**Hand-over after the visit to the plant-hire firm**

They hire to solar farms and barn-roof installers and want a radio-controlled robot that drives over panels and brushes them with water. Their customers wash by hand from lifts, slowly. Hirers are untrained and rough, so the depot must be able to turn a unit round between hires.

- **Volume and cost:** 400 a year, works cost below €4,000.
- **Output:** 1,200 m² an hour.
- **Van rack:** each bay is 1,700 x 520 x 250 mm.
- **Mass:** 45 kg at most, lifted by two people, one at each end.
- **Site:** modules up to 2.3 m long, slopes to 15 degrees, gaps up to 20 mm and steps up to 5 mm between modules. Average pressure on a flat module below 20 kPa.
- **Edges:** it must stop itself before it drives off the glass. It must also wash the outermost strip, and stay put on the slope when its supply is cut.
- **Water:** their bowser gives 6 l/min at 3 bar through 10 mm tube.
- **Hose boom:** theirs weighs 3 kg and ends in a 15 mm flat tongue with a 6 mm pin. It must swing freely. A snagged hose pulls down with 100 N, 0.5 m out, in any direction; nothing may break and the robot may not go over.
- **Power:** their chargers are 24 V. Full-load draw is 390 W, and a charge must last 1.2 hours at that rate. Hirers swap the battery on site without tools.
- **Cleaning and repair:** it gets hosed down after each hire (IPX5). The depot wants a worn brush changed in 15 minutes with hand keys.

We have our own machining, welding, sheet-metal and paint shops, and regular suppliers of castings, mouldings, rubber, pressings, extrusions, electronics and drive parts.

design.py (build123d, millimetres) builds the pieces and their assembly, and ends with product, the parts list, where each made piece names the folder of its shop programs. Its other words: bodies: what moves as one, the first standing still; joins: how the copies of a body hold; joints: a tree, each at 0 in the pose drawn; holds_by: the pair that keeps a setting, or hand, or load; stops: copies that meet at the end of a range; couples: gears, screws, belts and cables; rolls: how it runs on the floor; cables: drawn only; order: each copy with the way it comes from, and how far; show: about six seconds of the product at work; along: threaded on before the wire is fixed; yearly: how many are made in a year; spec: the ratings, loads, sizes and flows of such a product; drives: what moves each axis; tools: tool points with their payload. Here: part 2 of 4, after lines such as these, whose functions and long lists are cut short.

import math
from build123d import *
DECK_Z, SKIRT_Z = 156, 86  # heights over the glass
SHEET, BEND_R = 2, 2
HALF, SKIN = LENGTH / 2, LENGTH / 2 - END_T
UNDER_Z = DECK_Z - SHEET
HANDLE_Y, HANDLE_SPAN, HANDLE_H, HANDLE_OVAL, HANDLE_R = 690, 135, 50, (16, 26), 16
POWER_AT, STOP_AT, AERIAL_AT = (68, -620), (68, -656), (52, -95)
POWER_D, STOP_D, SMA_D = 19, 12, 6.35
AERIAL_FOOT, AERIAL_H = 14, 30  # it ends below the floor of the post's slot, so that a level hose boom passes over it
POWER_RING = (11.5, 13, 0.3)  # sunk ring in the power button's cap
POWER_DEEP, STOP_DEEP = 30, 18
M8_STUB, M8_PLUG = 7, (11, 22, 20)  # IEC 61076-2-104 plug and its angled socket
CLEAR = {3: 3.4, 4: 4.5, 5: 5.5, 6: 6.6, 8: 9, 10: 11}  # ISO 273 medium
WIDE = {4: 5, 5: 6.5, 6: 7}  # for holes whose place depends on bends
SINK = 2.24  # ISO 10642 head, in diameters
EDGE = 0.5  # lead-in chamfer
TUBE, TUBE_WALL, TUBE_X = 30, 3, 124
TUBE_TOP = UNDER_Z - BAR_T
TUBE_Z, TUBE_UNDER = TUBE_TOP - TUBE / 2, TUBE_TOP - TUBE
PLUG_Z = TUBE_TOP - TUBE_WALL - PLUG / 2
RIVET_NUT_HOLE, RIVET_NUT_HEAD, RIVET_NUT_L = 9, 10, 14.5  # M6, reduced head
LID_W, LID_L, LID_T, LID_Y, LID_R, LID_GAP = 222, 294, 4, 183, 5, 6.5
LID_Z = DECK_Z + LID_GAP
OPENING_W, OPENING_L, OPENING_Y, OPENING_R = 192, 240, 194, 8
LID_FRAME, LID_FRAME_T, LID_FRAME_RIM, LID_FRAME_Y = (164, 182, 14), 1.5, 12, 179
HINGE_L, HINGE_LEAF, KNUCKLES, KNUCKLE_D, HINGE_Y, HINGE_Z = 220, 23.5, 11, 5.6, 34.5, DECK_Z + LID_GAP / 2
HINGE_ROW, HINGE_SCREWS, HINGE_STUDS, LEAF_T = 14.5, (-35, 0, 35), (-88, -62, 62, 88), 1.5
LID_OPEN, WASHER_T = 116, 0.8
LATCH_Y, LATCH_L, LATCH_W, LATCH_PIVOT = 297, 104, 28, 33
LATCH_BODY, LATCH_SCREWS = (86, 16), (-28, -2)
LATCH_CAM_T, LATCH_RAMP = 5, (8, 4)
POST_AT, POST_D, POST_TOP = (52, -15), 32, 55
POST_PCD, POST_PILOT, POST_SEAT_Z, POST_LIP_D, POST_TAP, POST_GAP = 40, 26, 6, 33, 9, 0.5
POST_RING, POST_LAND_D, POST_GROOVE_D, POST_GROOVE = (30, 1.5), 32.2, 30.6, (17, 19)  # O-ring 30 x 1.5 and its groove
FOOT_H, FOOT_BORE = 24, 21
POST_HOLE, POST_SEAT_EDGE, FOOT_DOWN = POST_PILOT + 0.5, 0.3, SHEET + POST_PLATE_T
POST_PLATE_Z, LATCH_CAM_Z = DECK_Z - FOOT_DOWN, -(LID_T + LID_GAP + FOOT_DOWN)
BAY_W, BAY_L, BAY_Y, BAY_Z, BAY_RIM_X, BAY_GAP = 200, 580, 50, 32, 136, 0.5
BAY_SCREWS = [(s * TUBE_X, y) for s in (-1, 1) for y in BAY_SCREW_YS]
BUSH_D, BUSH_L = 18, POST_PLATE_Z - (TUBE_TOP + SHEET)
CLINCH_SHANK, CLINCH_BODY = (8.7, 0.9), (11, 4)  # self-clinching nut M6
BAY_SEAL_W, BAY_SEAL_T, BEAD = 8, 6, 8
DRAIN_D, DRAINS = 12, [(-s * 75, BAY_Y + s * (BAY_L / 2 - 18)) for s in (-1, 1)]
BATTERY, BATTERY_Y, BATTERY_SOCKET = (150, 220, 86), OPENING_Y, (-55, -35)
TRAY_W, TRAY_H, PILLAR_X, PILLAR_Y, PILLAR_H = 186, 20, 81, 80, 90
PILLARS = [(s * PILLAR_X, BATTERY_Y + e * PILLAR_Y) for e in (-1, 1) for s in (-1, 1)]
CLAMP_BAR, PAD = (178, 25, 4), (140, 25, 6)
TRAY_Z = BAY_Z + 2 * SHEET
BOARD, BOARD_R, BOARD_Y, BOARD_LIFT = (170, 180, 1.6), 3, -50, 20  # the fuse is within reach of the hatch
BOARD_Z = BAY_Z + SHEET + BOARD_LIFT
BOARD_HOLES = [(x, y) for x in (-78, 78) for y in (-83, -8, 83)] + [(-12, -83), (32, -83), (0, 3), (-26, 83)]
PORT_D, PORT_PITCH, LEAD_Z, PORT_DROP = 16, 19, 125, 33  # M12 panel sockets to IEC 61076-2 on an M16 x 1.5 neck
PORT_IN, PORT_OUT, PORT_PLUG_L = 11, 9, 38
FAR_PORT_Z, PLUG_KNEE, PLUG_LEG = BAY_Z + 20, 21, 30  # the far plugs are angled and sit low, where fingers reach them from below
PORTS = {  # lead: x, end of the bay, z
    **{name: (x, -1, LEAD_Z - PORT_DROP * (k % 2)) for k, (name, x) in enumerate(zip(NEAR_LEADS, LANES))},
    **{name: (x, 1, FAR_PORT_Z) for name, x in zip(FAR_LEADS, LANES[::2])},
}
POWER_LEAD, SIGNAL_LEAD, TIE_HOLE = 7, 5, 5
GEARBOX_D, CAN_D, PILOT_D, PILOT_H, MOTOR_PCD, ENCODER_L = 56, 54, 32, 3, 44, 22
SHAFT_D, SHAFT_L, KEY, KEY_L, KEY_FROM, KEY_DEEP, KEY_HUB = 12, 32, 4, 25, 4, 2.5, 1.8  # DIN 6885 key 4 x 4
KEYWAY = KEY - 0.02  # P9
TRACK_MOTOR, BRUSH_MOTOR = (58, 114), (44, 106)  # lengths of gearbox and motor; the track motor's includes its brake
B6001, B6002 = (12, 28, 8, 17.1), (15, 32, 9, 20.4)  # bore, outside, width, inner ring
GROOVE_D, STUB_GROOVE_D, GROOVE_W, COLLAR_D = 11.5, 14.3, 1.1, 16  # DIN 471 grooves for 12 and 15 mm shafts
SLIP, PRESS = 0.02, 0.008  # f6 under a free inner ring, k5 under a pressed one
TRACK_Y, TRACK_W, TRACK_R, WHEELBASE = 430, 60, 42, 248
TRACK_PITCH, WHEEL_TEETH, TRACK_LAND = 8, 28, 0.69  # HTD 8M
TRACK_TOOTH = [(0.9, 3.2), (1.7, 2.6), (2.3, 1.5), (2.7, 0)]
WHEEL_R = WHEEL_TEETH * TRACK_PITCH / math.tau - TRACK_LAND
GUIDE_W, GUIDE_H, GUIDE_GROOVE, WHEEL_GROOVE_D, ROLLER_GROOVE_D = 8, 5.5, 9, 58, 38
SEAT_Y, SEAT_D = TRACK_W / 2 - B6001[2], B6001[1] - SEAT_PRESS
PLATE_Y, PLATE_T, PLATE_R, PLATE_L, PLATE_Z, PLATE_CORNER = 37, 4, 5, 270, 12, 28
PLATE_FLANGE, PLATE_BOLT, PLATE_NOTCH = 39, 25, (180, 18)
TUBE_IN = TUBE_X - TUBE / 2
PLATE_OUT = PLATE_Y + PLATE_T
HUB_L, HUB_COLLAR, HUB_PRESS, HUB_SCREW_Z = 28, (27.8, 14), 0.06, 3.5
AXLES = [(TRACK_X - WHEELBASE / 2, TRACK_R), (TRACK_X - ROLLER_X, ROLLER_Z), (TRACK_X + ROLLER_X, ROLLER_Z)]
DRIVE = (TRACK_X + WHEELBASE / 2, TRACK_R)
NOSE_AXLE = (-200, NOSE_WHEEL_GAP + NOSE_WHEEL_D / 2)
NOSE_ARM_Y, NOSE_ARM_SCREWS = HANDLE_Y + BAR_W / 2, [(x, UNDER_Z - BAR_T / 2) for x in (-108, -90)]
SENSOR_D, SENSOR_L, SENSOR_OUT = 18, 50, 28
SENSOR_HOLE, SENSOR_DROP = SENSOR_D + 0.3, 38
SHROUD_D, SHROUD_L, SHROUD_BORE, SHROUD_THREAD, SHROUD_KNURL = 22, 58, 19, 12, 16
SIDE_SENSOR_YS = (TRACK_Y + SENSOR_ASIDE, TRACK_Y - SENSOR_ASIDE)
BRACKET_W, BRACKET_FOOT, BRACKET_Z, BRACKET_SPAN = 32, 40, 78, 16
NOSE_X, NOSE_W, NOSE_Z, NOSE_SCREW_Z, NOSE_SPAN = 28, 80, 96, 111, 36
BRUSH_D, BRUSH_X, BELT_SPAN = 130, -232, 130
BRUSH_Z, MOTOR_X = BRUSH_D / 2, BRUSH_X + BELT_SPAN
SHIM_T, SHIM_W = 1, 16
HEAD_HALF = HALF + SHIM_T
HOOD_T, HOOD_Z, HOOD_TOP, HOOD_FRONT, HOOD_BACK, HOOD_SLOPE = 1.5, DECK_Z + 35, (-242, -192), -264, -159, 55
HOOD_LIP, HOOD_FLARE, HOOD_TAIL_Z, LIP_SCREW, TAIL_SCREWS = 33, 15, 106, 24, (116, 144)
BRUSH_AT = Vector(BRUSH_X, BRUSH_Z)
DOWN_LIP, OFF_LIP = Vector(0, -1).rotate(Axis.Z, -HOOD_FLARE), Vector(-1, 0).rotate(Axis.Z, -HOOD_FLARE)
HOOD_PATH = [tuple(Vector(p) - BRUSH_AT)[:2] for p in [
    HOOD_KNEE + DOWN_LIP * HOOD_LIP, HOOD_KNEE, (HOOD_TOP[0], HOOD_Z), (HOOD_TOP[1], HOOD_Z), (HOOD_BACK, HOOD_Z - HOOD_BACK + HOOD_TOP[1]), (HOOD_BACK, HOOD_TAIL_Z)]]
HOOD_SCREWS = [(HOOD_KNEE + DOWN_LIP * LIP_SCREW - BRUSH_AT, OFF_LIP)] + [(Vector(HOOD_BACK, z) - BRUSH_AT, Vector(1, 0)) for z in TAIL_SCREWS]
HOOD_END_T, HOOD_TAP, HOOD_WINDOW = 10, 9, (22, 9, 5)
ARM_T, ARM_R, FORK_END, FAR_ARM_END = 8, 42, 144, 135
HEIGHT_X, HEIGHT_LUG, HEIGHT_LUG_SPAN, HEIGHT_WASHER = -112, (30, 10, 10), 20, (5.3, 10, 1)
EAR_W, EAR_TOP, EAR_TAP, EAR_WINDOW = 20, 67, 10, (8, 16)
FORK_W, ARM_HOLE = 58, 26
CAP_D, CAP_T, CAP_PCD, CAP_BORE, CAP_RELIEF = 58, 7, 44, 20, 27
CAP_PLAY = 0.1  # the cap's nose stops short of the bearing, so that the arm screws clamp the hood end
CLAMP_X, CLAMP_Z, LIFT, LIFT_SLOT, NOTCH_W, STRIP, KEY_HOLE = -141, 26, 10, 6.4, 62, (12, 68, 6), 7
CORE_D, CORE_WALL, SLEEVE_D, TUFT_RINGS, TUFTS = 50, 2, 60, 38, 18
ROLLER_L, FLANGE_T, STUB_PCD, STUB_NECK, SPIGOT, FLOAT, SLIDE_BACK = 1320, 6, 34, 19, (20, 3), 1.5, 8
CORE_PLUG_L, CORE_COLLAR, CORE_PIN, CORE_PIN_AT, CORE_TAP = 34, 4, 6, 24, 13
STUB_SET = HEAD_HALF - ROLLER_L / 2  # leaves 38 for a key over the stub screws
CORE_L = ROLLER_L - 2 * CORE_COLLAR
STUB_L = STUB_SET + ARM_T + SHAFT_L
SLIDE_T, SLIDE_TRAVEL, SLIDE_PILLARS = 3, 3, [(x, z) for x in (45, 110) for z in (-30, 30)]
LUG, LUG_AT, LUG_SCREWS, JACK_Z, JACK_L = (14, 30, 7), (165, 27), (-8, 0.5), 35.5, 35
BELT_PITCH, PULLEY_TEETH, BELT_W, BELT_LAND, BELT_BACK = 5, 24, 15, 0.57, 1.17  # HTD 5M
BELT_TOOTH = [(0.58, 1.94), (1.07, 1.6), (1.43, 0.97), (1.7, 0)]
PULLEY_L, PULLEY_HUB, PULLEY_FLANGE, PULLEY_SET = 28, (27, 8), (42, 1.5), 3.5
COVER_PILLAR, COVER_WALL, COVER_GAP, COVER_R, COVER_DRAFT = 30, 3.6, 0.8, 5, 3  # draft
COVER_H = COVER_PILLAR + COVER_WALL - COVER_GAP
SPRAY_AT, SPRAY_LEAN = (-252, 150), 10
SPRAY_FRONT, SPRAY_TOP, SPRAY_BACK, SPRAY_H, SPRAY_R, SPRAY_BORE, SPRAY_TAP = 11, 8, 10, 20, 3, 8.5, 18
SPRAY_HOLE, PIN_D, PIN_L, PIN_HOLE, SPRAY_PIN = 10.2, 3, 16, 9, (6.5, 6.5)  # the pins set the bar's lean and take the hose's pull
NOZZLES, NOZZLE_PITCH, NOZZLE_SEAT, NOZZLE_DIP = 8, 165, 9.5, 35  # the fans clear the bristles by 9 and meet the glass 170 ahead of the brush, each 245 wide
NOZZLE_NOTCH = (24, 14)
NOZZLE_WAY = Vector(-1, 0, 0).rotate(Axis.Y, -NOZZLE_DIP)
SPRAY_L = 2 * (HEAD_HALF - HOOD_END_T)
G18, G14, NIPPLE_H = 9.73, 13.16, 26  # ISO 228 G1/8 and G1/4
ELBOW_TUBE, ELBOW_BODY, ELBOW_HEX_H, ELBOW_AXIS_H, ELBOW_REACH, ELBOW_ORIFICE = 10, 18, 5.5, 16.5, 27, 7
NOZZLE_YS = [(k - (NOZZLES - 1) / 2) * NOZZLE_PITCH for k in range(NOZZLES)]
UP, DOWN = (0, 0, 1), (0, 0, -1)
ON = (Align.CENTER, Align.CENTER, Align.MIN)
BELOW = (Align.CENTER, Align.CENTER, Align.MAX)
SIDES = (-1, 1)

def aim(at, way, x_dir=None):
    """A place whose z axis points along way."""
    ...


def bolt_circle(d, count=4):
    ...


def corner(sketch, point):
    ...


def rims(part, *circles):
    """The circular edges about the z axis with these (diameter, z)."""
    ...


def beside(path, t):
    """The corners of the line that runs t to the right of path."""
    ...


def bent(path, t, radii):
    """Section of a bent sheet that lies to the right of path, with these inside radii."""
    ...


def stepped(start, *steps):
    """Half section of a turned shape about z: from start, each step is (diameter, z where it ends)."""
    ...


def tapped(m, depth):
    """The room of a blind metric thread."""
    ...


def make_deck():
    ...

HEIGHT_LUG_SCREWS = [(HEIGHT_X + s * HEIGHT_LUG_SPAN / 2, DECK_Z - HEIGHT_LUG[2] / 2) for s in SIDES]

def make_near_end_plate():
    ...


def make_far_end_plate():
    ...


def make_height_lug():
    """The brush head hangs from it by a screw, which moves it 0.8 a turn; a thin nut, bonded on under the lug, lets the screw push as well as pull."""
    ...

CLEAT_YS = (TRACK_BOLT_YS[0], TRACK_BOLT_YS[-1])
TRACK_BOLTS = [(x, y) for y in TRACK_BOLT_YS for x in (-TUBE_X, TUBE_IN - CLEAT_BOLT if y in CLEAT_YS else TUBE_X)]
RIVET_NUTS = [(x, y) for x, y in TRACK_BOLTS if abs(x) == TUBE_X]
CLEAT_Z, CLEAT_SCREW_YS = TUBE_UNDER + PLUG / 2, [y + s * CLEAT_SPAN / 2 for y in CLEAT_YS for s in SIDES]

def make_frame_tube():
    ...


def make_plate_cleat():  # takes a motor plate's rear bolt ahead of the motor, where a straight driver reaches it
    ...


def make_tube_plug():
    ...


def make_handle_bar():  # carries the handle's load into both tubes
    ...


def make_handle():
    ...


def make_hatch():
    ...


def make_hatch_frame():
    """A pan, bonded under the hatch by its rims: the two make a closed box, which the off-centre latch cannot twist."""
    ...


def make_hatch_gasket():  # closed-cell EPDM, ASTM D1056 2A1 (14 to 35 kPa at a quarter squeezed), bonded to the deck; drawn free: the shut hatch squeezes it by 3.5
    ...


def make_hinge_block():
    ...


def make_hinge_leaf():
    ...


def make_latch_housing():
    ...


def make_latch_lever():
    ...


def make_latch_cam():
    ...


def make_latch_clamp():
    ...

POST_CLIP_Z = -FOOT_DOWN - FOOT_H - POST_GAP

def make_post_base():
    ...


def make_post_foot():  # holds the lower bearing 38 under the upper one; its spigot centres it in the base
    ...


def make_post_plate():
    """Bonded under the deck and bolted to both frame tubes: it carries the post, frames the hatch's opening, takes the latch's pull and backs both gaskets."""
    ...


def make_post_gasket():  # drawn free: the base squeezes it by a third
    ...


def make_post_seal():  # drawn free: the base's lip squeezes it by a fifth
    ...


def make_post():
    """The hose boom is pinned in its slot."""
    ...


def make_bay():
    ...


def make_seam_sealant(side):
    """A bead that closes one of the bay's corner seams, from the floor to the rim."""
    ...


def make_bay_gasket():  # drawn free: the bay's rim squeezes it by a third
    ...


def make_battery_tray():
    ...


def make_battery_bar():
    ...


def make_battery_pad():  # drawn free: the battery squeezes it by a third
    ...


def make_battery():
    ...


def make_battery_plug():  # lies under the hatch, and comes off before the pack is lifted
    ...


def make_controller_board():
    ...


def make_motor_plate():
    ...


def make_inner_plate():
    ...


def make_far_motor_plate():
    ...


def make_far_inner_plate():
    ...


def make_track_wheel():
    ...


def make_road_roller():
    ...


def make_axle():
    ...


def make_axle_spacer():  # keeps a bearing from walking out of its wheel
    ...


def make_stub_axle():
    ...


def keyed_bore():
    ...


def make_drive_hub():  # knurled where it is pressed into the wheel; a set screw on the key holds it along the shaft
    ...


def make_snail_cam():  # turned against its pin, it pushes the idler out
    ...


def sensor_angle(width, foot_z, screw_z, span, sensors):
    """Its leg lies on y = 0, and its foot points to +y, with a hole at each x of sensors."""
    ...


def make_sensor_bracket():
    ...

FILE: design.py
def make_nose_bracket():
    """Its front hole takes the sensor, its rear one the grommet of the lead."""
    return sensor_angle(NOSE_W, NOSE_Z, NOSE_SCREW_Z, NOSE_SPAN, [-NOSE_X, NOSE_X])


def make_sensor_shroud():
    """The sensor's lower nut: it reaches 20 past the face, so that nothing that brush, flange or track throws off can hit it."""
    with BuildPart() as shroud:
        Cylinder(SHROUD_D / 2, SHROUD_L, align=ON)
        revolve(stepped(0, (SENSOR_D, SHROUD_THREAD), (SHROUD_BORE, SHROUD_L)), Axis.Z, mode=Mode.SUBTRACT)
    return shroud.part


def round_belt(s, h, r, span):
    """The point s along a belt's pitch line from the top of its first wheel, and h outside it."""
    half = span + math.pi * r
    s %= 2 * half
    turn = max(s % half - span, 0) / r
    x, y = min(s % half, span) + (r + h) * math.sin(turn), (r + h) * math.cos(turn)
    return (x, y) if s < half else (span - x, -y)


def belt_section(pitch, teeth, span, land, back, tooth):
    """A toothed belt round two equal wheels."""
    r = teeth * pitch / math.tau
    flanks = [(-u, deep) for u, deep in reversed(tooth)] + tooth
    with BuildSketch() as section:
        with Locations((span / 2, 0)):
            SlotCenterToCenter(span, 2 * (r + back))
        inside = [round_belt(k * pitch + u, -land - deep, r, span) for k in range(teeth + 2 * span // pitch) for u, deep in flanks]
        Polygon(*reversed(inside), align=None, mode=Mode.SUBTRACT)
    return section.sketch


def make_track():
    r = WHEEL_R + TRACK_LAND
    cuts = [(-1.5, 1), (-1.5, -2), (1.5, -2), (1.5, 1)]
    with BuildPart() as track:
        extrude(belt_section(TRACK_PITCH, WHEEL_TEETH, WHEELBASE, TRACK_LAND, TRACK_R - r, TRACK_TOOTH), TRACK_W / 2, both=True)
        with BuildSketch():  # guide rib
            with Locations((WHEELBASE / 2, 0)):
                SlotCenterToCenter(WHEELBASE, 2 * r)
                SlotCenterToCenter(WHEELBASE, 2 * (WHEEL_R - GUIDE_H), mode=Mode.SUBTRACT)
        extrude(amount=GUIDE_W / 2, both=True)
        with BuildSketch():  # tread
            for k in range(1, WHEEL_TEETH + 2 * WHEELBASE // TRACK_PITCH, 2):
                Polygon(*[round_belt(k * TRACK_PITCH + u, TRACK_R - r + h, r, WHEELBASE) for u, h in cuts], align=None)
        extrude(amount=TRACK_W / 2, both=True, mode=Mode.SUBTRACT)
    return track.part


# Brush head: its plates have their origin on the brush's axis

HOOD_SCREW_PLACES = [aim((p.X, e * (HEAD_HALF - HOOD_END_T / 2), p.Y), (way.X, 0, way.Y)) for e in SIDES for p, way in HOOD_SCREWS]


def make_hood():
    wide, from_top, down_lip = HOOD_WINDOW
    knee, top = Vector(HOOD_PATH[1]), Vector(HOOD_PATH[2])
    edge = [tuple(p)[:2] for p in (knee + DOWN_LIP * down_lip, knee, top + (knee - top).normalized() * from_top)]
    with BuildPart() as hood:
        extrude(Plane.XZ * bent(HOOD_PATH, HOOD_T, [BEND_R] * 4), HEAD_HALF, both=True)
        with BuildSketch(Plane.XZ):  # window for the water inlet
            Polygon(*beside(edge, 2 * HOOD_T), *reversed(beside(edge, -HOOD_T)), align=None)
        extrude(amount=wide / 2, both=True, mode=Mode.SUBTRACT)
        lip = [tuple(knee + DOWN_LIP * down)[:2] for down in (HOOD_LIP + 1, NOZZLE_NOTCH[1])]
        with BuildSketch(*[Plane.XZ.offset(y) for y in NOZZLE_YS]):  # ways for the fans, and for a socket on each nozzle
            Polygon(*beside(lip, 2 * HOOD_T), *reversed(beside(lip, -HOOD_T)), align=None)
        extrude(amount=NOZZLE_NOTCH[0] / 2, both=True, mode=Mode.SUBTRACT)
        with Locations(*HOOD_SCREW_PLACES):
            Hole(WIDE[4] / 2, 2 * HOOD_T)
    return hood.part


SPRAY_END = Vector(SPRAY_AT) - BRUSH_AT
SPRAY_END_HOLES = [(SPRAY_END, SPRAY_HOLE), (SPRAY_END + Vector(SPRAY_PIN).rotate(Axis.Z, SPRAY_LEAN), PIN_D)]
NOSE_SCREWS = [(s * NOSE_SPAN / 2, NOSE_SCREW_Z - BRUSH_Z) for s in SIDES]


def make_hood_end():
    """Faced to its thickness, which sets the room of the brush bearing between arm and cap."""
    arch = beside(HOOD_PATH, HOOD_T)
    with BuildPart() as end:
        with BuildSketch() as outline:
            foot = [(arch[-1][0], -ARM_R), (-ARM_R, -ARM_R)]
            front = (-ARM_R, arch[0][1] - (arch[0][0] + ARM_R) / math.tan(math.radians(HOOD_FLARE)))
            Polygon(*reversed([front, *arch[1:-1], *foot]), align=None)
            fillet([corner(outline, p) for p in (front, *arch[1:-1])], BEND_R + 1)
            fillet([corner(outline, p) for p in foot], ARM_R)
            Circle(B6002[1] / 2, mode=Mode.SUBTRACT)
            with Locations(*bolt_circle(CAP_PCD)):
                Circle(CLEAR[5] / 2, mode=Mode.SUBTRACT)
            for at, d in SPRAY_END_HOLES + [(p, 4) for p in NOSE_SCREWS]:
                with Locations(at):
                    Circle(d / 2, mode=Mode.SUBTRACT)
        extrude(amount=HOOD_END_T / 2, both=True)
        chamfer(rims(end, (B6002[1], HOOD_END_T / 2)), EDGE)
        with Locations(*[aim(p - way * HOOD_T, way, UP) for p, way in HOOD_SCREWS]):
            add(tapped(4, HOOD_TAP), mode=Mode.SUBTRACT)
    return end.part


ARM_CLAMPS = [(CLAMP_X - BRUSH_X, s * CLAMP_Z) for s in SIDES]
ARM_SCREWS = [(5, bolt_circle(CAP_PCD)), (6, ARM_CLAMPS)]
EAR_X = HEIGHT_X - BRUSH_X


def brush_arm(near):
    """Holds one end of the head to the deck; the near one forks round the brush motor. Its ear takes the height screw; its clamped face is left bare of paint."""
    with BuildPart() as arm:
        with BuildSketch() as outline:
            Circle(ARM_R)
            Rectangle(FORK_END if near else FAR_ARM_END, 2 * ARM_R, align=(Align.MIN, Align.CENTER))
            if near:
                with Locations((BELT_SPAN - SLIDE_TRAVEL + ARM_R, 0)):
                    SlotCenterToCenter(2 * ARM_R, FORK_W, mode=Mode.SUBTRACT)
            with Locations((EAR_X, ARM_R)):
                Rectangle(EAR_W, EAR_TOP - ARM_R, align=(Align.CENTER, Align.MIN))
            fillet(outline.vertices().group_by(Axis.X)[-1] + outline.vertices().group_by(Axis.Y)[-1], 2)
            with Locations((EAR_X, EAR_TOP - EAR_TAP)):
                Rectangle(*EAR_WINDOW, align=(Align.CENTER, Align.MAX), mode=Mode.SUBTRACT)
            Circle(ARM_HOLE / 2, mode=Mode.SUBTRACT)
            if near:
                with Locations(*SLIDE_PILLARS):
                    Circle(5 / 2, mode=Mode.SUBTRACT)
        extrude(amount=ARM_T)
        with Locations(aim((EAR_X, EAR_TOP, ARM_T / 2), (0, 1, 0))):
            Hole(5 / 2, EAR_TAP)
        for m, places in ARM_SCREWS:
            with Locations(*[aim((*p, ARM_T * near), UP if near else DOWN) for p in places]):
                CounterSinkHole(CLEAR[m] / 2, SINK * m / 2, counter_sink_angle=90)
    return arm.part


def make_near_arm():
    return brush_arm(True)


def make_far_arm():
    return brush_arm(False)


def make_clamp_strip():  # the nut of both clamp screws, inside the end plate
    with BuildPart() as strip:
        Box(*STRIP, align=ON)
        with GridLocations(0, 2 * CLAMP_Z, 1, 2):
            Hole(6 / 2)
    return strip.part


def make_head_shim():  # picked from 0.5 to 2 thick to fill the gap between arm and end plate
    with BuildPart() as shim:
        with BuildSketch():
            RectangleRounded(SHIM_W, STRIP[1], 2)
            with GridLocations(0, 2 * CLAMP_Z, 1, 2):
                Circle(CLEAR[6] / 2, mode=Mode.SUBTRACT)
        extrude(amount=SHIM_T)
    return shim.part


CAP_NOSE = (B6002[1] - 0.1, HOOD_END_T - B6002[2] - CAP_PLAY)


def make_bearing_cap():
    with BuildPart() as cap:
        revolve(stepped(-CAP_NOSE[1], (CAP_NOSE[0], 0), (CAP_D, CAP_T)), Axis.Z)
        revolve(stepped(-CAP_NOSE[1], (CAP_RELIEF, 1), (CAP_BORE, CAP_T)), Axis.Z, mode=Mode.SUBTRACT)
        chamfer(rims(cap, (CAP_D, 0), (CAP_D, CAP_T)), EDGE)
        with Locations(*bolt_circle(CAP_PCD)):
            Hole(5 / 2)
    return cap.part


def make_brush_core():
    with BuildPart() as core:
        Cylinder(CORE_D / 2, CORE_L)
        Hole(CORE_D / 2 - CORE_WALL, CORE_L)
        with Locations(*[aim((0, 0, e * (ROLLER_L / 2 - CORE_PIN_AT)), (1, 0, 0)) for e in SIDES]):
            Hole(CORE_PIN / 2, CORE_D)
    return core.part


CORE_PLUG_D = CORE_D - 2 * CORE_WALL - 0.25


def make_core_plug():
    with BuildPart() as plug:
        revolve(stepped(0, (CORE_D, CORE_COLLAR), (CORE_PLUG_D, CORE_PLUG_L)), Axis.Z)
        Hole(SPIGOT[0] / 2)
        chamfer(rims(plug, (CORE_D, 0), (SPIGOT[0], 0), (CORE_PLUG_D, CORE_PLUG_L)), EDGE)
        with Locations(*[aim((*p, 0), DOWN) for p in bolt_circle(STUB_PCD)]):
            add(tapped(5, CORE_TAP), mode=Mode.SUBTRACT)
        with Locations(aim((0, 0, CORE_PIN_AT), (1, 0, 0))):
            Hole(CORE_PIN / 2)
    return plug.part


def key_seat(top, width=KEYWAY):
    """The room of a key that ends 3 short of a shaft's end at z = top."""
    with BuildPart() as seat:
        with BuildSketch(Plane((SHAFT_D / 2 - KEY_DEEP, 0, top - SHAFT_L + KEY_FROM + KEY_L / 2), UP, (1, 0, 0))):
            SlotOverall(KEY_L, width)
        extrude(amount=KEY)
    return seat.part


def stub_steps(driven):
    """The driven end locates the brush; the idle end floats in its bearing, between shoulder and circlip.
    With the stub screws out, the idle stub slides back, and the roller comes off both spigots and drops from the hood."""
    steps = [(SPIGOT[0] - 0.05, 0), (SLEEVE_D, FLANGE_T), (STUB_NECK, STUB_SET - B6002[2] - SLIDE_BACK * (not driven))]
    return steps + ([(B6002[0] + PRESS, STUB_SET + 3), (SHAFT_D, STUB_L)] if driven else [(B6002[0] - SLIP, STUB_SET + FLOAT + 3)])


def brush_stub(driven):  # its flange slings water off the bearing
    steps = stub_steps(driven)
    with BuildPart() as stub:
        revolve(stepped(-SPIGOT[1], *steps), Axis.Z)
        chamfer(rims(stub, (steps[0][0], -SPIGOT[1]), (SLEEVE_D, 0), (SLEEVE_D, FLANGE_T), *steps[3:]), EDGE)
        with Locations(*bolt_circle(STUB_PCD)):
            Hole(CLEAR[5] / 2)
        with Locations((0, 0, STUB_SET + FLOAT * (not driven))):
            add(ring(STUB_GROOVE_D, STUB_NECK, GROOVE_W), mode=Mode.SUBTRACT)
        if driven:
            add(key_seat(STUB_L), mode=Mode.SUBTRACT)
    return stub.part


def make_drive_stub():
    return brush_stub(True)


def make_idle_stub():
    return brush_stub(False)


def make_brush_sleeve():
    """Nylon tufts stapled in helical rows into a PVC sleeve."""
    pitch, half = ROLLER_L / TUFT_RINGS, 5
    with BuildSketch() as ring:
        with PolarLocations(0, TUFTS):
            Polygon((SLEEVE_D / 2 - 1, -1.5), (math.sqrt(BRUSH_Z ** 2 - half ** 2), -half), (math.sqrt(BRUSH_Z ** 2 - half ** 2), half), (SLEEVE_D / 2 - 1, 1.5), align=None)
        Circle(SLEEVE_D / 2 + 1)
    with BuildPart() as sleeve:
        with BuildSketch(*[Plane.XY.offset((k - TUFT_RINGS / 2) * pitch + 2).rotated((0, 0, 7 * k)) for k in range(TUFT_RINGS)]):
            add(ring.sketch)
        extrude(amount=pitch - 4)
        Cylinder(SLEEVE_D / 2, ROLLER_L)
        Cylinder(CORE_D / 2 + 0.1, ROLLER_L, mode=Mode.SUBTRACT)
    return sleeve.part


NOZZLE_PLACES = [aim(NOZZLE_WAY * NOZZLE_SEAT + Vector(0, y, 0), tuple(NOZZLE_WAY), NOZZLE_WAY.cross(Vector(0, 1, 0))) for y in NOZZLE_YS]


def spray_section():
    """Extruded manifold with a slanted seat for the nozzles."""
    top, cos, sin = SPRAY_H / 2, NOZZLE_WAY.X, -NOZZLE_WAY.Z
    seat = [((NOZZLE_SEAT - top * sin) / cos, -top), (-SPRAY_FRONT, (-SPRAY_FRONT * cos - NOZZLE_SEAT) / sin)]
    others = [(-SPRAY_TOP, top), (SPRAY_BACK, top), (SPRAY_BACK, 0), (SPRAY_BACK / 2, -top)]
    with BuildSketch() as section:
        Polygon(*reversed(seat + others), align=None)
        fillet([corner(section, p) for p in others], SPRAY_R)
        fillet([corner(section, p) for p in seat], 1)
        Circle(SPRAY_BORE / 2, mode=Mode.SUBTRACT)
    return section.sketch


def make_spray_bar():
    with BuildPart() as bar:
        extrude(Plane.XZ * spray_section(), SPRAY_L / 2, both=True)
        with Locations(*[aim((0, e * SPRAY_L / 2, 0), (0, e, 0)) for e in SIDES]):
            Hole(10 / 2, SPRAY_TAP)
        with Locations(*[aim((SPRAY_PIN[0], e * SPRAY_L / 2, SPRAY_PIN[1]), (0, e, 0)) for e in SIDES]):
            Hole(PIN_D / 2, PIN_HOLE)
        Cylinder(G18 / 2, SPRAY_H, align=ON, mode=Mode.SUBTRACT)
        with Locations(*NOZZLE_PLACES):
            Hole(6 / 2, NOZZLE_SEAT)
    return bar.part


def make_motor_slide():
    """Carries the brush motor and closes the back of the belt cover."""
    with BuildPart() as slide:
        with BuildSketch() as outline:
            SlotCenterPoint((BELT_SPAN / 2, 0), (BELT_SPAN, 0), 2 * ARM_R)
            with Locations((BELT_SPAN, 0)):
                Rectangle(ARM_R, ARM_R, align=Align.MIN)
                Circle(PILOT_D / 2 + 0.1, mode=Mode.SUBTRACT)
                with Locations(*bolt_circle(MOTOR_PCD)):
                    Circle(CLEAR[5] / 2, mode=Mode.SUBTRACT)
            fillet(corner(outline, (BELT_SPAN + ARM_R, ARM_R)), 2)
            SlotCenterToCenter(2 * SLIDE_TRAVEL, SHAFT_D + 4, mode=Mode.SUBTRACT)
            with Locations(*SLIDE_PILLARS):
                SlotCenterToCenter(2 * SLIDE_TRAVEL, CLEAR[5], mode=Mode.SUBTRACT)
            with Locations(*ARM_CLAMPS):
                SlotCenterToCenter(2 * SLIDE_TRAVEL, KEY_HOLE, mode=Mode.SUBTRACT)
            with Locations(*[(LUG_AT[0], LUG_AT[1] + v) for v in LUG_SCREWS]):
                Circle(3 / 2, mode=Mode.SUBTRACT)
        extrude(amount=SLIDE_T)
    return slide.part


def make_tension_lug():
    """Its jack screw bears on the arm's fork and draws the motor slide back."""
    with BuildPart() as lug:
        Box(*LUG, align=BELOW)
        with Locations(*[aim((0, v, -LUG[2]), DOWN) for v in LUG_SCREWS]):
            CounterSinkHole(CLEAR[3] / 2, SINK * 1.5, counter_sink_angle=90)
        with Locations(aim((0, JACK_Z - LUG_AT[1], -LUG[2] / 2), (1, 0, 0))):
            Hole(4 / 2)
    return lug.part


def cover_form(wall, below=0):
    """The belt cover's outside, or the room that lies wall inside it."""
    slope = math.tan(math.radians(COVER_DRAFT))
    with BuildPart() as form:
        with BuildSketch(Plane.XY.offset(-below)):
            SlotCenterPoint((BELT_SPAN / 2, 0), (BELT_SPAN, 0), 2 * (ARM_R - wall + below * slope))
        extrude(amount=COVER_H - wall + below, taper=COVER_DRAFT)
        fillet(form.faces().sort_by(Axis.Z)[-1].edges(), COVER_R - wall)
    return form.part


def make_belt_cover():
    with BuildPart() as cover:
        add(cover_form(0))
        add(cover_form(COVER_WALL, 1), mode=Mode.SUBTRACT)
        with Locations(*[(*p, COVER_H) for p in SLIDE_PILLARS]):
            CounterSinkHole(CLEAR[5] / 2, SINK * 2.5, COVER_WALL + 1, 90)
        with Locations(*[(*p, COVER_H) for p in ARM_CLAMPS]):
            Hole(KEY_HOLE / 2, COVER_WALL + 1)  # for the key that locks the brush's height
    return cover.part


# Bought drive parts

def motor_case(gearbox, can):
    rear = -gearbox - can - ENCODER_L
    with BuildPart() as case:
        revolve(stepped(rear, (CAN_D - 4, rear + ENCODER_L), (CAN_D, -gearbox), (GEARBOX_D, 0), (PILOT_D, PILOT_H)), Axis.Z)
        chamfer(rims(case, (CAN_D - 4, rear), (GEARBOX_D, 0), (GEARBOX_D, -gearbox), (PILOT_D, PILOT_H)), EDGE)
        with Locations(*[aim((0, 0, rear + z), (1, 0, 0)) for z in (5, ENCODER_L - 6)]):
            Cylinder(4.5, GEARBOX_D / 2, align=ON)  # sockets of the encoder and motor leads
        with Locations(*bolt_circle(MOTOR_PCD)):
            Hole(5 / 2, 10)
        revolve(stepped(-10.1, (COLLAR_D + 0.2, -4.9), (SHAFT_D + 0.2, PILOT_H)), Axis.Z, mode=Mode.SUBTRACT)
    return case.part


def make_motor_shaft():
    with BuildPart() as shaft:
        revolve(stepped(-10, (COLLAR_D, -5), (SHAFT_D, SHAFT_L)), Axis.Z)
        chamfer(rims(shaft, (SHAFT_D, SHAFT_L)), EDGE)
        add(key_seat(SHAFT_L), mode=Mode.SUBTRACT)
    return shaft.part


def make_key():
    with BuildPart() as key:
        add(key_seat(SHAFT_L, KEY))
    return key.part


def timing_pulley(flanged):
    r, flange, t = PULLEY_TEETH * BELT_PITCH / math.tau - BELT_LAND, PULLEY_FLANGE[0], PULLEY_FLANGE[1] * flanged
    rim = [(flange, PULLEY_HUB[1] + t), (2 * r, PULLEY_L - t), (flange, PULLEY_L)] if flanged else [(2 * r, PULLEY_L)]
    with BuildPart() as pulley:
        revolve(stepped(0, PULLEY_HUB, *rim), Axis.Z)
        with BuildSketch(Plane.XY.offset(PULLEY_HUB[1] + t)):
            with PolarLocations(r, PULLEY_TEETH):
                SlotOverall(4.4, 3.3)
        extrude(amount=PULLEY_L - PULLEY_HUB[1] - 2 * t, mode=Mode.SUBTRACT)
        extrude(keyed_bore(), PULLEY_L, mode=Mode.SUBTRACT)
        with Locations(aim((0, 0, PULLEY_HUB[1] / 2), (1, 0, 0))):
            Cylinder(5 / 2, PULLEY_HUB[0], align=ON, mode=Mode.SUBTRACT)
    return pulley.part


def make_pulley():
    """On the motor: its two flanges guide the belt."""
    return timing_pulley(True)


def make_plain_pulley():
    """On the brush: the slack belt slides on and off it from the end."""
    return timing_pulley(False)


def make_brush_belt():
    with BuildPart() as belt:
        extrude(belt_section(BELT_PITCH, PULLEY_TEETH, BELT_SPAN, BELT_LAND, BELT_BACK, BELT_TOOTH), BELT_W / 2, both=True)
    return belt.part


def ring(bore, outside, width):
    with BuildPart() as part:
        Cylinder(outside / 2, width, align=ON)
        Hole(bore / 2)
    return part.part


def inner_ring(size):
    with BuildPart() as part:
        add(ring(size[0], size[3], size[2]))
        chamfer(rims(part, (size[0], 0), (size[0], size[2])), 0.3)
    return part.part


def outer_ring(size):
    with BuildPart() as part:
        add(ring(size[3] + 0.2, size[1], size[2]))
        chamfer(rims(part, (size[1], 0), (size[1], size[2])), 0.3)
        with Locations((0, 0, 0), (0, 0, size[2])):
            Cylinder(size[1] / 2 - 2, 0.6, mode=Mode.SUBTRACT)  # the seals lie sunk
    return part.part


def din471(groove, back, lug):
    with BuildPart() as clip:
        with BuildSketch():
            with Locations((0, 0.2 * back)):
                Circle(groove / 2 + 0.8 * back)
            with Locations(*[(s * 3.3, -math.sqrt((groove / 2 + lug / 2) ** 2 - 3.3 ** 2)) for s in SIDES]):
                Circle(lug / 2 + 0.05)
                Circle(1.7 / 2, mode=Mode.SUBTRACT)
            Circle(groove / 2, mode=Mode.SUBTRACT)
            Rectangle(3.3, groove, align=(Align.CENTER, Align.MAX), mode=Mode.SUBTRACT)
        extrude(amount=1)
    return clip.part


# Bought electrical and water parts

def hexagon(flats, z=0):
    with BuildSketch(Plane.XY.offset(z)) as section:
        RegularPolygon(flats / 2, 6, major_radius=False)
    return section.sketch

def button_body(barrel, head, head_h, button, thread_l, depth):
    """Its back is potted, and ends in an M8 plug."""
    with BuildPart() as body:
        revolve(stepped(-depth - M8_STUB, (8, -depth), (barrel - 2, -thread_l), (barrel, 0), (head, head_h)), Axis.Z)
        chamfer(rims(body, (head, head_h)), 0.8)
        with Locations((0, 0, head_h)):
            Hole(button / 2 + 0.1, 5.1)
    return body.part


def make_button_plug():
    d, high, reach = M8_PLUG
    with BuildPart() as plug:
        Cylinder(d / 2, high, align=BELOW)
        fillet(rims(plug, (d, -high)), 2)
        with Locations(aim((0, 0, d / 2 - high), (0, 1, 0))):
            Cylinder(3.8, reach, align=ON)
        Hole(8 / 2, M8_STUB + 0.5)
    return plug.part


def button_cap(d, head_h, proud, edge, lamp=None):
    with BuildPart() as cap:
        revolve(stepped(head_h - 2.5, (d, head_h + proud)), Axis.Z)
        fillet(rims(cap, (d, head_h + proud)), edge)
        if lamp:
            with Locations(aim((0, 0, head_h + proud), DOWN)):
                add(ring(*lamp), mode=Mode.SUBTRACT)
    return cap.part


def button_nut(barrel, flats):
    with BuildPart() as part:
        extrude(hexagon(flats, -SHEET), -3)
        Hole(barrel / 2 + 0.04)
    return part.part


def make_aerial_socket():
    with BuildPart() as socket:
        revolve(stepped(-9, (SMA_D, 0), (13, 2), (SMA_D, 6)), Axis.Z)
        chamfer(rims(socket, (13, 2)), 0.8)
    return socket.part


def make_aerial_ferrule():
    with BuildPart() as ferrule:
        extrude(hexagon(8, 6), 7)
        revolve(stepped(13, (6, AERIAL_FOOT)), Axis.Z)
    return ferrule.part


def make_aerial():
    with BuildPart() as aerial:
        with Locations((0, 0, AERIAL_FOOT)):
            Cone(5, 3.5, AERIAL_H - AERIAL_FOOT, align=ON)
        fillet(rims(aerial, (10, AERIAL_FOOT), (7, AERIAL_H)), 2)
    return aerial.part


def make_edge_sensor():
    with BuildPart() as sensor:
        revolve(stepped(0, (SENSOR_D, SENSOR_L - 5), (9, SENSOR_L)), Axis.Z)
        Hole(SENSOR_D / 2 - 2, 0.5)
    return sensor.part


def make_panel_socket():  # goes in from inside the bay with its wires and board plug on it, and seals on an O-ring
    with BuildPart() as socket:
        revolve(stepped(-PORT_IN, (14, -5), (PORT_D, PORT_OUT)), Axis.Z)
        extrude(hexagon(19), -5)
        chamfer(rims(socket, (PORT_D, PORT_OUT)), EDGE)
        with Locations((0, 0, PORT_OUT)):
            Hole(12 / 2, 7.5)
    return socket.part


def make_lead_plug():
    with BuildPart() as plug:
        revolve(stepped(-7, (12, 0), (15, 12), (13, 28), (9, PORT_PLUG_L)), Axis.Z)
        chamfer(rims(plug, (12, -7), (15, 12), (13, 28)), EDGE)
    return plug.part


def make_angled_plug():
    with BuildPart() as plug:
        revolve(stepped(-7, (12, 0), (15, 12), (13, 28)), Axis.Z)
        chamfer(rims(plug, (12, -7), (15, 12), (13, 28)), EDGE)
        with Locations(aim((0, 0, PLUG_KNEE), (0, -1, 0))):
            Cylinder(11 / 2, PLUG_LEG, align=ON)
    return plug.part


def make_drain_plug():  # a sintered filter behind side holes lets air and water out, and keeps spray out
    with BuildPart() as plug:
        revolve(stepped(-7, (DRAIN_D, 0)), Axis.Z)
        extrude(hexagon(17), 9)
        revolve(stepped(-7, (7, 2)), Axis.Z, mode=Mode.SUBTRACT)
        with Locations(aim((0, 0, 6), (0, 1, 0)), aim((0, 0, -SHEET - 1), (0, 1, 0))):
            Hole(1)
    return plug.part


def make_drain_nut():
    with BuildPart() as part:
        add(nut(DRAIN_D, 17, 4))
        Box(3, 20, 1.5, align=ON, mode=Mode.SUBTRACT)
    return part.part


def make_grommet():
    with BuildPart() as grommet:
        revolve(stepped(-2, (23, 0), (SENSOR_HOLE, SHEET), (23, SHEET + 2)), Axis.Z)
        Hole(14 / 2)
    return grommet.part


def lead_tie(lead):
    high, barb = LEAD_Z - TUBE_UNDER, TIE_HOLE + 0.8
    with BuildPart() as tie:
        revolve(stepped(-PLATE_T - 3, (barb, -PLATE_T), (TIE_HOLE - 0.2, 0), (12, 1.5), (5, high)), Axis.Z)
        chamfer(rims(tie, (barb, -PLATE_T - 3)), 1.5)
        Box(2, barb, PLATE_T + 3, align=BELOW, mode=Mode.SUBTRACT)
        with Locations(aim((0, 0, high), (0, 1, 0))):
            Cylinder(lead / 2 + 1.2, 4.8)
            Hole(lead / 2 + 0.1, 3)
    return tie.part


def make_inlet_nipple():
    with BuildPart() as nipple:
        revolve(stepped(-5, (G18, 0), (14, 14)), Axis.Z)
        extrude(hexagon(17, 14), NIPPLE_H - 14)
        revolve(stepped(-5, (6.5, NIPPLE_H - 9), (G14, NIPPLE_H)), Axis.Z, mode=Mode.SUBTRACT)
    return nipple.part


ELBOW_BARB = [(ELBOW_ORIFICE + 2, ELBOW_HEX_H + 2), (ELBOW_ORIFICE + 3.6, ELBOW_HEX_H + 4)]
COLLET = [(ELBOW_TUBE + 3.6, ELBOW_REACH - 6), (ELBOW_TUBE + 2, ELBOW_REACH - 2)]
ELBOW_MOUTH = Location((0, 0, ELBOW_AXIS_H), (0, 90, 0))


def make_elbow_stud():
    with BuildPart() as stud:
        revolve(stepped(-7, (G14, 0), *ELBOW_BARB), Axis.Z)
        chamfer(rims(stud, (G14, -7)), 0.8)
        extrude(hexagon(16), ELBOW_HEX_H)
        Hole(ELBOW_ORIFICE / 2)
    return stud.part


def make_elbow():
    with BuildPart() as elbow:
        revolve(stepped(ELBOW_HEX_H, (ELBOW_BODY, ELBOW_AXIS_H)), Axis.Z)
        with Locations(ELBOW_MOUTH):
            Cylinder(ELBOW_BODY / 2, ELBOW_REACH - 3, align=ON)
            Sphere(ELBOW_BODY / 2)
        chamfer(elbow.faces().sort_by(Axis.X)[-1].edges(), 0.6)
        revolve(stepped(ELBOW_HEX_H, *ELBOW_BARB, (ELBOW_ORIFICE, ELBOW_AXIS_H)), Axis.Z, mode=Mode.SUBTRACT)
        revolve(ELBOW_MOUTH * stepped(0, (ELBOW_ORIFICE, 6), (ELBOW_TUBE + 0.2, ELBOW_REACH - 9), *COLLET), ELBOW_MOUTH.z_axis, mode=Mode.SUBTRACT)
    return elbow.part


def make_elbow_collar():
    with BuildPart() as collar:
        revolve(ELBOW_MOUTH * stepped(ELBOW_REACH - 7.5, *COLLET, (ELBOW_TUBE + 4, ELBOW_REACH)), ELBOW_MOUTH.z_axis)
        chamfer(collar.faces().sort_by(Axis.X)[-1].edges(), 0.3)
        with Locations(ELBOW_MOUTH):
            Cylinder(ELBOW_TUBE / 2 + 0.1, ELBOW_REACH, align=ON, mode=Mode.SUBTRACT)
    return collar.part


def make_nozzle():  # turned until its slit lies along the bar, then locked by its nut
    with BuildPart() as nozzle:
        revolve(stepped(-5, (6, 4)), Axis.Z)
        extrude(hexagon(8, 4), 5)
        revolve(stepped(-5, (3, 7), (1, 9)), Axis.Z, mode=Mode.SUBTRACT)
        with Locations((0, 0, 9)):
            Box(1.2, 10, 2, mode=Mode.SUBTRACT)
    return nozzle.part


# Fasteners

def cap_screw(m, length):
    head, flats = {4: (7, 3), 5: (8.5, 4), 6: (10, 5)}[m]
    with BuildPart() as screw:
        revolve(stepped(-length, (m, 0), (head, m)), Axis.Z)
        extrude(hexagon(flats, m), -0.55 * m, mode=Mode.SUBTRACT)
    return screw.part


def button_screw(m, length):
    head, flats = {3: (5.7, 2), 4: (7.6, 2.5), 5: (9.5, 3), 6: (10.5, 4), 8: (14, 5), 10: (17.5, 6)}[m]
    with BuildPart() as screw:
        revolve(stepped(-length, (m, 0), (head, 0.55 * m)), Axis.Z)
        fillet(rims(screw, (head, 0.55 * m)), 0.45 * m)
        extrude(hexagon(flats, 0.55 * m), -0.4 * m, mode=Mode.SUBTRACT)
    return screw.part


def sunk_screw(m, length):
    with BuildPart() as screw:
        Cylinder(m / 2, length, align=BELOW)
        Cone(m / 2, SINK * m / 2, (SINK - 1) * m / 2, align=BELOW)
        extrude(hexagon({3: 2, 5: 3, 6: 4, 8: 5}[m]), -0.4 * m, mode=Mode.SUBTRACT)
    return screw.part


def set_screw(m, length):
    with BuildPart() as screw:
        Cylinder(m / 2, length, align=BELOW)
        extrude(hexagon(m / 2), -2, mode=Mode.SUBTRACT)
    return screw.part


def make_thumb_screw():
    with BuildPart() as screw:
        revolve(stepped(-10, (5, 0), (10, 7.5), (20, 11.5)), Axis.Z)
        chamfer(rims(screw, (20, 7.5), (20, 11.5)), EDGE)
    return screw.part


def nut(m, flats, high):
    with BuildPart() as part:
        extrude(hexagon(flats), high)
        Hole(m / 2)
    return part.part


def pillar(length, stud):
    """Hexagon standoff M5, with a stud of that length below, or tapped at both ends."""
    with BuildPart() as part:
        extrude(hexagon(8), length)
        with Locations((0, 0, length)):
            Hole(5 / 2, 10)
        if stud:
            Cylinder(5 / 2, stud, align=BELOW)
        else:
            Hole(5 / 2, 10)
    return part.part


def pin(d, length):
    with BuildPart() as part:
        Cylinder(d / 2, length, align=ON)
    return part.part


def make_rivet_nut():  # drawn without the collar that it folds behind the wall
    sunk = (RIVET_NUT_HEAD - RIVET_NUT_HOLE) / 2
    with BuildPart() as part:
        Cylinder(RIVET_NUT_HOLE / 2, RIVET_NUT_L, align=BELOW)
        Cone(RIVET_NUT_HOLE / 2, RIVET_NUT_HEAD / 2, sunk, align=BELOW)
        revolve(stepped(-RIVET_NUT_L, (6, -8), (7.2, 0)), Axis.Z, mode=Mode.SUBTRACT)
    return part.part


def make_clinch_nut():
    with BuildPart() as part:
        revolve(stepped(-CLINCH_SHANK[1], (CLINCH_SHANK[0], 0), CLINCH_BODY), Axis.Z)
        Hole(6 / 2)
    return part.part


def make_deck_bush():  # its screw clamps it between the post plate and the bay's rim, which sets the gasket's squeeze
    return ring(WIDE[6], BUSH_D, BUSH_L)


# Places. Of two like copies the near one comes first; the far track unit mirrors the near one.

HATCH_TOP = LID_Z + LID_T
POST, LATCH = Pos(*POST_AT, DECK_Z), Pos(0, LATCH_Y, HATCH_TOP)
SPRAY_BAR = Pos(SPRAY_AT[0], 0, SPRAY_AT[1]) * Rot(Y=-SPRAY_LEAN)
ELBOW = SPRAY_BAR * Pos(0, 0, SPRAY_H / 2 + NIPPLE_H)
BATTERY_PLUG_AT = Pos(BATTERY_SOCKET[0], BATTERY_Y + BATTERY_SOCKET[1], TRAY_Z + BATTERY[2])
BUTTON_PLUGS = [Pos(*POWER_AT, DECK_Z - POWER_DEEP), Pos(*STOP_AT, DECK_Z - STOP_DEEP) * Rot(Z=35)]
WHEEL_BEARINGS = [(*DRIVE, 1)] + [(x, z, s) for x, z in AXLES for s in SIDES]


def across(end, x, z, y, side):
    """On the track unit of that end: at y from its middle toward the inner (side = 1) or outer side, and facing that way."""
    return aim((x, end * (TRACK_Y - side * y), z), (0, -end * side, 0))


def track_motor_at(end, outlets=-1):
    return aim((DRIVE[0], end * (TRACK_Y + PLATE_OUT), TRACK_R), (0, -end, 0), (outlets, 0, 0))


def head(y, x=0, z=0):
    """On the brush head, from the brush's axis, facing the near end."""
    return aim((BRUSH_X + x, y, BRUSH_Z + z), (0, -1, 0))


def inward(end, s, x=0, z=0, way=1):
    """On the brush head, s in from one of its ends, facing inward (way = 1) or outward."""
    return aim((BRUSH_X + x, end * (HEAD_HALF - s), BRUSH_Z + z), (0, -end * way, 0))


def port(name, out=0):
    """On the inner face of the bay's end wall, or that far out from it, facing outward."""
    x, end, z = PORTS[name]
    return aim((x, BAY_Y + end * (BAY_L / 2 - SHEET + out), z), (0, end, 0))


def tie_at(name):
    return Pos(PORTS[name][0], PORTS[name][1] * TIE_Y, TUBE_UNDER)


MOTOR_LEADS, SIGNAL_LEADS = ([name for name in PORTS if name.endswith("motor") == power] for power in (True, False))
PLUGS = {f"{shape}{kind} plug".capitalize(): [name for name in names if PORTS[name][1] == end]
         for shape, end in (("", -1), ("angled ", 1)) for kind, names in (("motor", MOTOR_LEADS), ("signal", SIGNAL_LEADS))}
# Side sensors: the tube, the place along it, and the way that the bracket's foot points. The outer rear ones turn away from the track motors.
SIDE_SENSORS = [(s, e * y, -1 if y > TRACK_Y else s) for y in SIDE_SENSOR_YS for e in SIDES for s in SIDES]
SIDE_BRACKETS = [Pos(s * (TUBE_IN - SHEET * (way == s)), y) * Rot(Z=-90 * way) for s, y, way in SIDE_SENSORS]
NOSE_STUBS = [aim((NOSE_AXLE[0], e * NOSE_ARM_Y, NOSE_AXLE[1]), (0, -e, 0)) for e in SIDES]
NOSE_BRACKETS = [Pos(BRUSH_X, e * (HEAD_HALF - HOOD_END_T)) * Rot(Z=90 + 90 * e) for e in SIDES]
SIDE_SEATS = [place * Pos(0, SENSOR_OUT, BRACKET_Z) for place in SIDE_BRACKETS]
NOSE_SEATS = [Pos(BRUSH_X - NOSE_X, e * (HEAD_HALF - HOOD_END_T - SENSOR_OUT), NOSE_Z) for e in SIDES]
HEIGHT_LUGS = [Pos(HEIGHT_X, e * (HEAD_HALF + ARM_T / 2), DECK_Z) for e in SIDES]
HUBS = [track_motor_at(e, 1) * Pos(0, 0, PLATE_OUT - SEAT_Y - HUB_COLLAR[1]) for e in SIDES]
KEY_TOP = SHAFT_D / 2 - KEY_DEEP + KEY
TIE_Y = TRACK_Y + PLATE_Y + PLATE_BOLT
SLIDE_Y = -HEAD_HALF - ARM_T
COVER_Y = SLIDE_Y - SLIDE_T
BRUSH_MOTOR_AT = head(SLIDE_Y, BELT_SPAN)
PULLEYS = [head(SLIDE_Y - PULLEY_SET, x) for x in (0, BELT_SPAN)]

if __name__ == "__main__":
    tube, plug, handle_bar, handle = make_frame_tube(), make_tube_plug(), make_handle_bar(), make_handle()
    track, wheel, roller, socket, lead_plug = make_track(), make_track_wheel(), make_road_roller(), make_panel_socket(), make_lead_plug()
    axle, stub_axle, hub, cam, bracket, sensor = make_axle(), make_stub_axle(), make_drive_hub(), make_snail_cam(), make_sensor_bracket(), make_edge_sensor()
    hood_end, cap, core_plug, strip, shroud, nozzle = make_hood_end(), make_bearing_cap(), make_core_plug(), make_clamp_strip(), make_sensor_shroud(), make_nozzle()
    track_motor, shaft, key, circlip = motor_case(*TRACK_MOTOR), make_motor_shaft(), make_key(), din471(GROOVE_D, 1.8, 3.3)
    inner_6001, outer_6001, inner_6002, outer_6002 = inner_ring(B6001), outer_ring(B6001), inner_ring(B6002), outer_ring(B6002)
    m3x6, m4x6, m4x8, m4x10, m4x16 = button_screw(3, 6), *(button_screw(4, length) for length in (6, 8, 10, 16))
    m5x8, m5x10, m5x12 = (button_screw(5, length) for length in (8, 10, 12))
    m6x16, m6x20, m8x25, m10x25 = button_screw(6, 16), button_screw(6, 20), button_screw(8, 25), button_screw(10, 25)
    assembly = Compound(children=[
        Pos() * make_deck(),  # Deck-1
        aim((0, -SKIN, 0), (0, -1, 0)) * make_near_end_plate(),  # Near end plate-1
        aim((0, HALF, 0), (0, -1, 0)) * make_far_end_plate(),  # Far end plate-1
        *[Pos(s * TUBE_X, 0, TUBE_Z) * tube for s in SIDES],  # Frame tube
        *[Pos(s * TUBE_X, e * SKIN, PLUG_Z) * Rot(Z=90 + 90 * e) * plug for e in SIDES for s in SIDES],  # Tube plug
        *[aim((s * TUBE_X, e * HALF, PLUG_Z), (0, e, 0)) * sunk_screw(8, 20) for e in SIDES for s in SIDES],  # End plate screw
        *[Pos(0, e * HANDLE_Y, UNDER_Z) * handle_bar for e in SIDES],  # Handle bar
        *[Pos(s * TUBE_X, e * HANDLE_Y, UNDER_Z) * sunk_screw(6, 30) for e in SIDES for s in SIDES],  # Handle bar screw
        *[Pos(0, e * HANDLE_Y, DECK_Z) * handle for e in SIDES],  # Handle
        *[aim((s * HANDLE_SPAN / 2, e * HANDLE_Y, TUBE_TOP), DOWN) * m8x25 for e in SIDES for s in SIDES],  # Handle screw
        *[place * make_height_lug() for place in HEIGHT_LUGS],  # Height lug
        *[aim((x, e * (HALF + HEIGHT_LUG[1]), z), (0, e, 0)) * m4x16 for e in SIDES for x, z in HEIGHT_LUG_SCREWS],  # Height lug screw
        *[place * ring(*HEIGHT_WASHER) for place in HEIGHT_LUGS],  # Height washer
        *[place * Pos(0, 0, HEIGHT_WASHER[2]) * cap_screw(5, 40) for place in HEIGHT_LUGS],  # Height screw
        *[place * aim((0, 0, -HEIGHT_LUG[2] - 0.2), DOWN) * nut(5, 8, 2.7) for place in HEIGHT_LUGS],  # Height nut

        Pos(*POWER_AT, DECK_Z) * button_body(POWER_D, 22, 2, 14.5, 16, POWER_DEEP),  # Power button-1
        Pos(*POWER_AT, DECK_Z) * button_cap(14.5, 2, 0.3, 0.25, POWER_RING),  # Power button cap-1
        Pos(*POWER_AT, DECK_Z) * button_nut(POWER_D, 22),  # Power button nut-1
        Pos(*STOP_AT, DECK_Z) * button_body(STOP_D, 14, 4, 9, 12, STOP_DEEP),  # Stop button-1
        Pos(*STOP_AT, DECK_Z) * button_cap(9, 4, 2.5, 1.5),  # Stop button cap-1
        Pos(*STOP_AT, DECK_Z) * button_nut(STOP_D, 14),  # Stop button nut-1
        *[place * make_button_plug() for place in BUTTON_PLUGS],  # Button plug
        Pos(*AERIAL_AT, DECK_Z) * make_aerial_socket(),  # Aerial socket-1
        Pos(*AERIAL_AT, DECK_Z) * make_aerial_ferrule(),  # Aerial ferrule-1
        Pos(*AERIAL_AT, DECK_Z) * make_aerial(),  # Aerial-1
        aim((*AERIAL_AT, UNDER_Z), DOWN) * nut(SMA_D, 8, 2),  # Aerial nut-1

        POST * make_post_base(),  # Post base-1
        POST * make_post(),  # Post-1
        POST * make_post_gasket(),  # Post gasket-1
        POST * Pos(0, 0, sum(POST_GROOVE) / 2) * make_post_seal(),  # Post seal-1
        POST * Pos(0, 0, -FOOT_DOWN) * make_post_foot(),  # Post foot-1
        *[POST * Pos(0, 0, z) * outer_6002 for z in (POST_SEAT_Z, -FOOT_DOWN - FOOT_H)],  # Post bearing outer
        *[POST * Pos(0, 0, z) * inner_6002 for z in (POST_SEAT_Z, -FOOT_DOWN - FOOT_H)],  # Post bearing inner
        POST * Pos(0, 0, POST_CLIP_Z - 1) * din471(STUB_GROOVE_D, 2.2, 3.6),  # Post circlip-1
        *[POST * aim((*p, -FOOT_DOWN - FOOT_H), DOWN) * cap_screw(4, 40) for p in bolt_circle(POST_PCD)],  # Post screw
        Pos(0, 0, POST_PLATE_Z) * make_post_plate(),  # Post plate-1
        *[Pos(*p, UNDER_Z) * make_clinch_nut() for p in BAY_SCREWS],  # Post plate nut
        *[Pos(*p, TUBE_TOP + SHEET) * make_deck_bush() for p in BAY_SCREWS],  # Deck bush

        Pos(0, LID_Y, LID_Z) * make_hatch(),  # Hatch-1
        Pos(0, LID_FRAME_Y, LID_Z - LID_FRAME[2]) * make_hatch_frame(),  # Hatch frame-1
        Pos(0, OPENING_Y, DECK_Z) * make_hatch_gasket(),  # Hatch gasket-1
        Pos(0, HINGE_Y, HINGE_Z) * make_hinge_block(),  # Hinge block-1
        Pos(0, HINGE_Y, HINGE_Z) * make_hinge_leaf(),  # Hinge leaf-1
        *[aim((x, HINGE_Y + HINGE_ROW, POST_PLATE_Z), DOWN) * ring(4.3, 9, WASHER_T) for x in HINGE_SCREWS],  # Hinge sealing washer
        *[aim((x, HINGE_Y + HINGE_ROW, POST_PLATE_Z - WASHER_T), DOWN) * button_screw(4, 14) for x in HINGE_SCREWS],  # Hinge screw
        *[aim((x, HINGE_Y + HINGE_ROW, HATCH_TOP), DOWN) * pin(3, 10) for x in HINGE_STUDS],  # Hinge stud
        *[aim((x, HINGE_Y + HINGE_ROW, LID_Z - LEAF_T), DOWN) * nut(3, 5.5, 2.4) for x in HINGE_STUDS],  # Hinge nut
        LATCH * make_latch_housing(),  # Latch housing-1
        LATCH * Pos(LATCH_PIVOT, 0) * make_latch_lever(),  # Latch lever-1
        LATCH * Pos(LATCH_PIVOT, 0, LATCH_CAM_Z) * make_latch_cam(),  # Latch cam-1
        LATCH * aim((LATCH_PIVOT, 0, LATCH_CAM_Z - LATCH_CAM_T), DOWN) * m5x8,  # Latch cam screw-1
        LATCH * Pos(sum(LATCH_SCREWS) / 2, 0) * make_latch_clamp(),  # Latch clamp-1
        *[LATCH * aim((x, 0, -12), DOWN) * m4x10 for x in LATCH_SCREWS],  # Latch screw

        Pos(0, BAY_Y) * make_bay(),  # Bay-1
        *[Pos(0, BAY_Y) * Rot(Z=turn) * make_seam_sealant(1) for turn in (0, 180)],  # Right seam sealant
        *[Pos(0, BAY_Y) * Rot(Z=turn) * make_seam_sealant(-1) for turn in (0, 180)],  # Left seam sealant
        Pos(0, BAY_Y, POST_PLATE_Z - BAY_SEAL_T) * make_bay_gasket(),  # Bay gasket-1
        *[aim((*p, TUBE_TOP - TUBE_WALL), DOWN) * cap_screw(6, 20) for p in BAY_SCREWS],  # Bay screw
        *[aim((*p, BAY_Z), DOWN) * make_drain_plug() for p in DRAINS],  # Drain plug
        *[Pos(*p, BAY_Z + SHEET) * make_drain_nut() for p in DRAINS],  # Drain nut
        *[port(name) * socket for name in MOTOR_LEADS],  # Motor socket
        *[port(name) * socket for name in SIGNAL_LEADS],  # Signal socket
        *[port(name, SHEET) * nut(PORT_D, 19, 3) for name in PORTS],  # Socket nut
        *[port(name, PORT_OUT) * lead_plug for name in PLUGS["Motor plug"]],  # Motor plug
        *[port(name, PORT_OUT) * lead_plug for name in PLUGS["Signal plug"]],  # Signal plug
        *[port(name, PORT_OUT) * make_angled_plug() for name in PLUGS["Angled motor plug"]],  # Angled motor plug
        *[port(name, PORT_OUT) * make_angled_plug() for name in PLUGS["Angled signal plug"]],  # Angled signal plug
        Pos(0, BOARD_Y, BOARD_Z) * make_controller_board(),  # Controller board-1
        *[Pos(x, BOARD_Y + y, BAY_Z) * pin(3, 6) for x, y in BOARD_HOLES],  # Board stud
        *[Pos(x, BOARD_Y + y, BAY_Z + SHEET) * ring(3, 6, BOARD_LIFT) for x, y in BOARD_HOLES],  # Board spacer
        *[Pos(x, BOARD_Y + y, BOARD_Z + BOARD[2]) * m3x6 for x, y in BOARD_HOLES],  # Board screw
        Pos(0, BATTERY_Y, BAY_Z + SHEET) * make_battery_tray(),  # Battery tray-1
        *[Pos(*p, BAY_Z) * pin(5, 12) for p in PILLARS],  # Tray stud
        *[Pos(*p, TRAY_Z) * Rot(Z=30) * pillar(PILLAR_H, 0) for p in PILLARS],  # Battery pillar
        Pos(0, BATTERY_Y, TRAY_Z) * make_battery(),  # Battery-1
        BATTERY_PLUG_AT * make_battery_plug(),  # Battery plug-1
        *[Pos(0, BATTERY_Y + e * PILLAR_Y, TRAY_Z + PILLAR_H) * make_battery_bar() for e in SIDES],  # Battery bar
        *[Pos(0, BATTERY_Y + e * PILLAR_Y, TRAY_Z + PILLAR_H) * make_battery_pad() for e in SIDES],  # Battery pad
        *[Pos(*p, TRAY_Z + PILLAR_H + CLAMP_BAR[2]) * make_thumb_screw() for p in PILLARS],  # Thumb screw

        Pos(0, -TRACK_Y - PLATE_Y) * Rot(Z=180) * make_motor_plate(),  # Motor plate-1
        Pos(0, PLATE_Y - TRACK_Y) * make_inner_plate(),  # Inner plate-1
        Pos(0, TRACK_Y + PLATE_Y) * make_far_motor_plate(),  # Far motor plate-1
        Pos(0, TRACK_Y - PLATE_Y) * Rot(Z=180) * make_far_inner_plate(),  # Far inner plate-1
        *[aim((*p, TUBE_UNDER), DOWN) * make_rivet_nut() for p in RIVET_NUTS],  # Plate nut
        *[Pos(TUBE_IN, y, CLEAT_Z) * make_plate_cleat() for y in CLEAT_YS],  # Plate cleat
        *[aim((TUBE_IN + TUBE_WALL, y, CLEAT_Z), (1, 0, 0)) * cap_screw(5, 12) for y in CLEAT_SCREW_YS],  # Cleat screw
        *[aim((*p, TUBE_UNDER - PLATE_T), DOWN) * m6x20 for p in TRACK_BOLTS],  # Plate bolt
        *[track_motor_at(e) * track_motor for e in SIDES],  # Track motor
        *[track_motor_at(e, 1) * shaft for e in SIDES],  # Track motor shaft
        *[track_motor_at(e, 1) * key for e in SIDES],  # Track key
        *[track_motor_at(e) * Pos(*p, PLATE_T) * m5x12 for e in SIDES for p in bolt_circle(MOTOR_PCD)],  # Track motor screw
        *[place * hub for place in HUBS],  # Drive hub
        *[place * aim((KEY_TOP + 6, 0, HUB_SCREW_Z), (1, 0, 0)) * set_screw(4, 6) for place in HUBS],  # Hub screw
        *[across(e, *p, 0, 1) * wheel for e in SIDES for p in (DRIVE, AXLES[0])],  # Track wheel
        *[across(e, *p, 0, 1) * roller for e in SIDES for p in AXLES[1:]],  # Road roller
        *[across(e, *p, 0, 1) * axle for e in SIDES for p in AXLES],  # Axle
        *[across(e, *p, TRACK_W / 2, s) * make_axle_spacer() for e in SIDES for p in AXLES for s in SIDES],  # Axle spacer
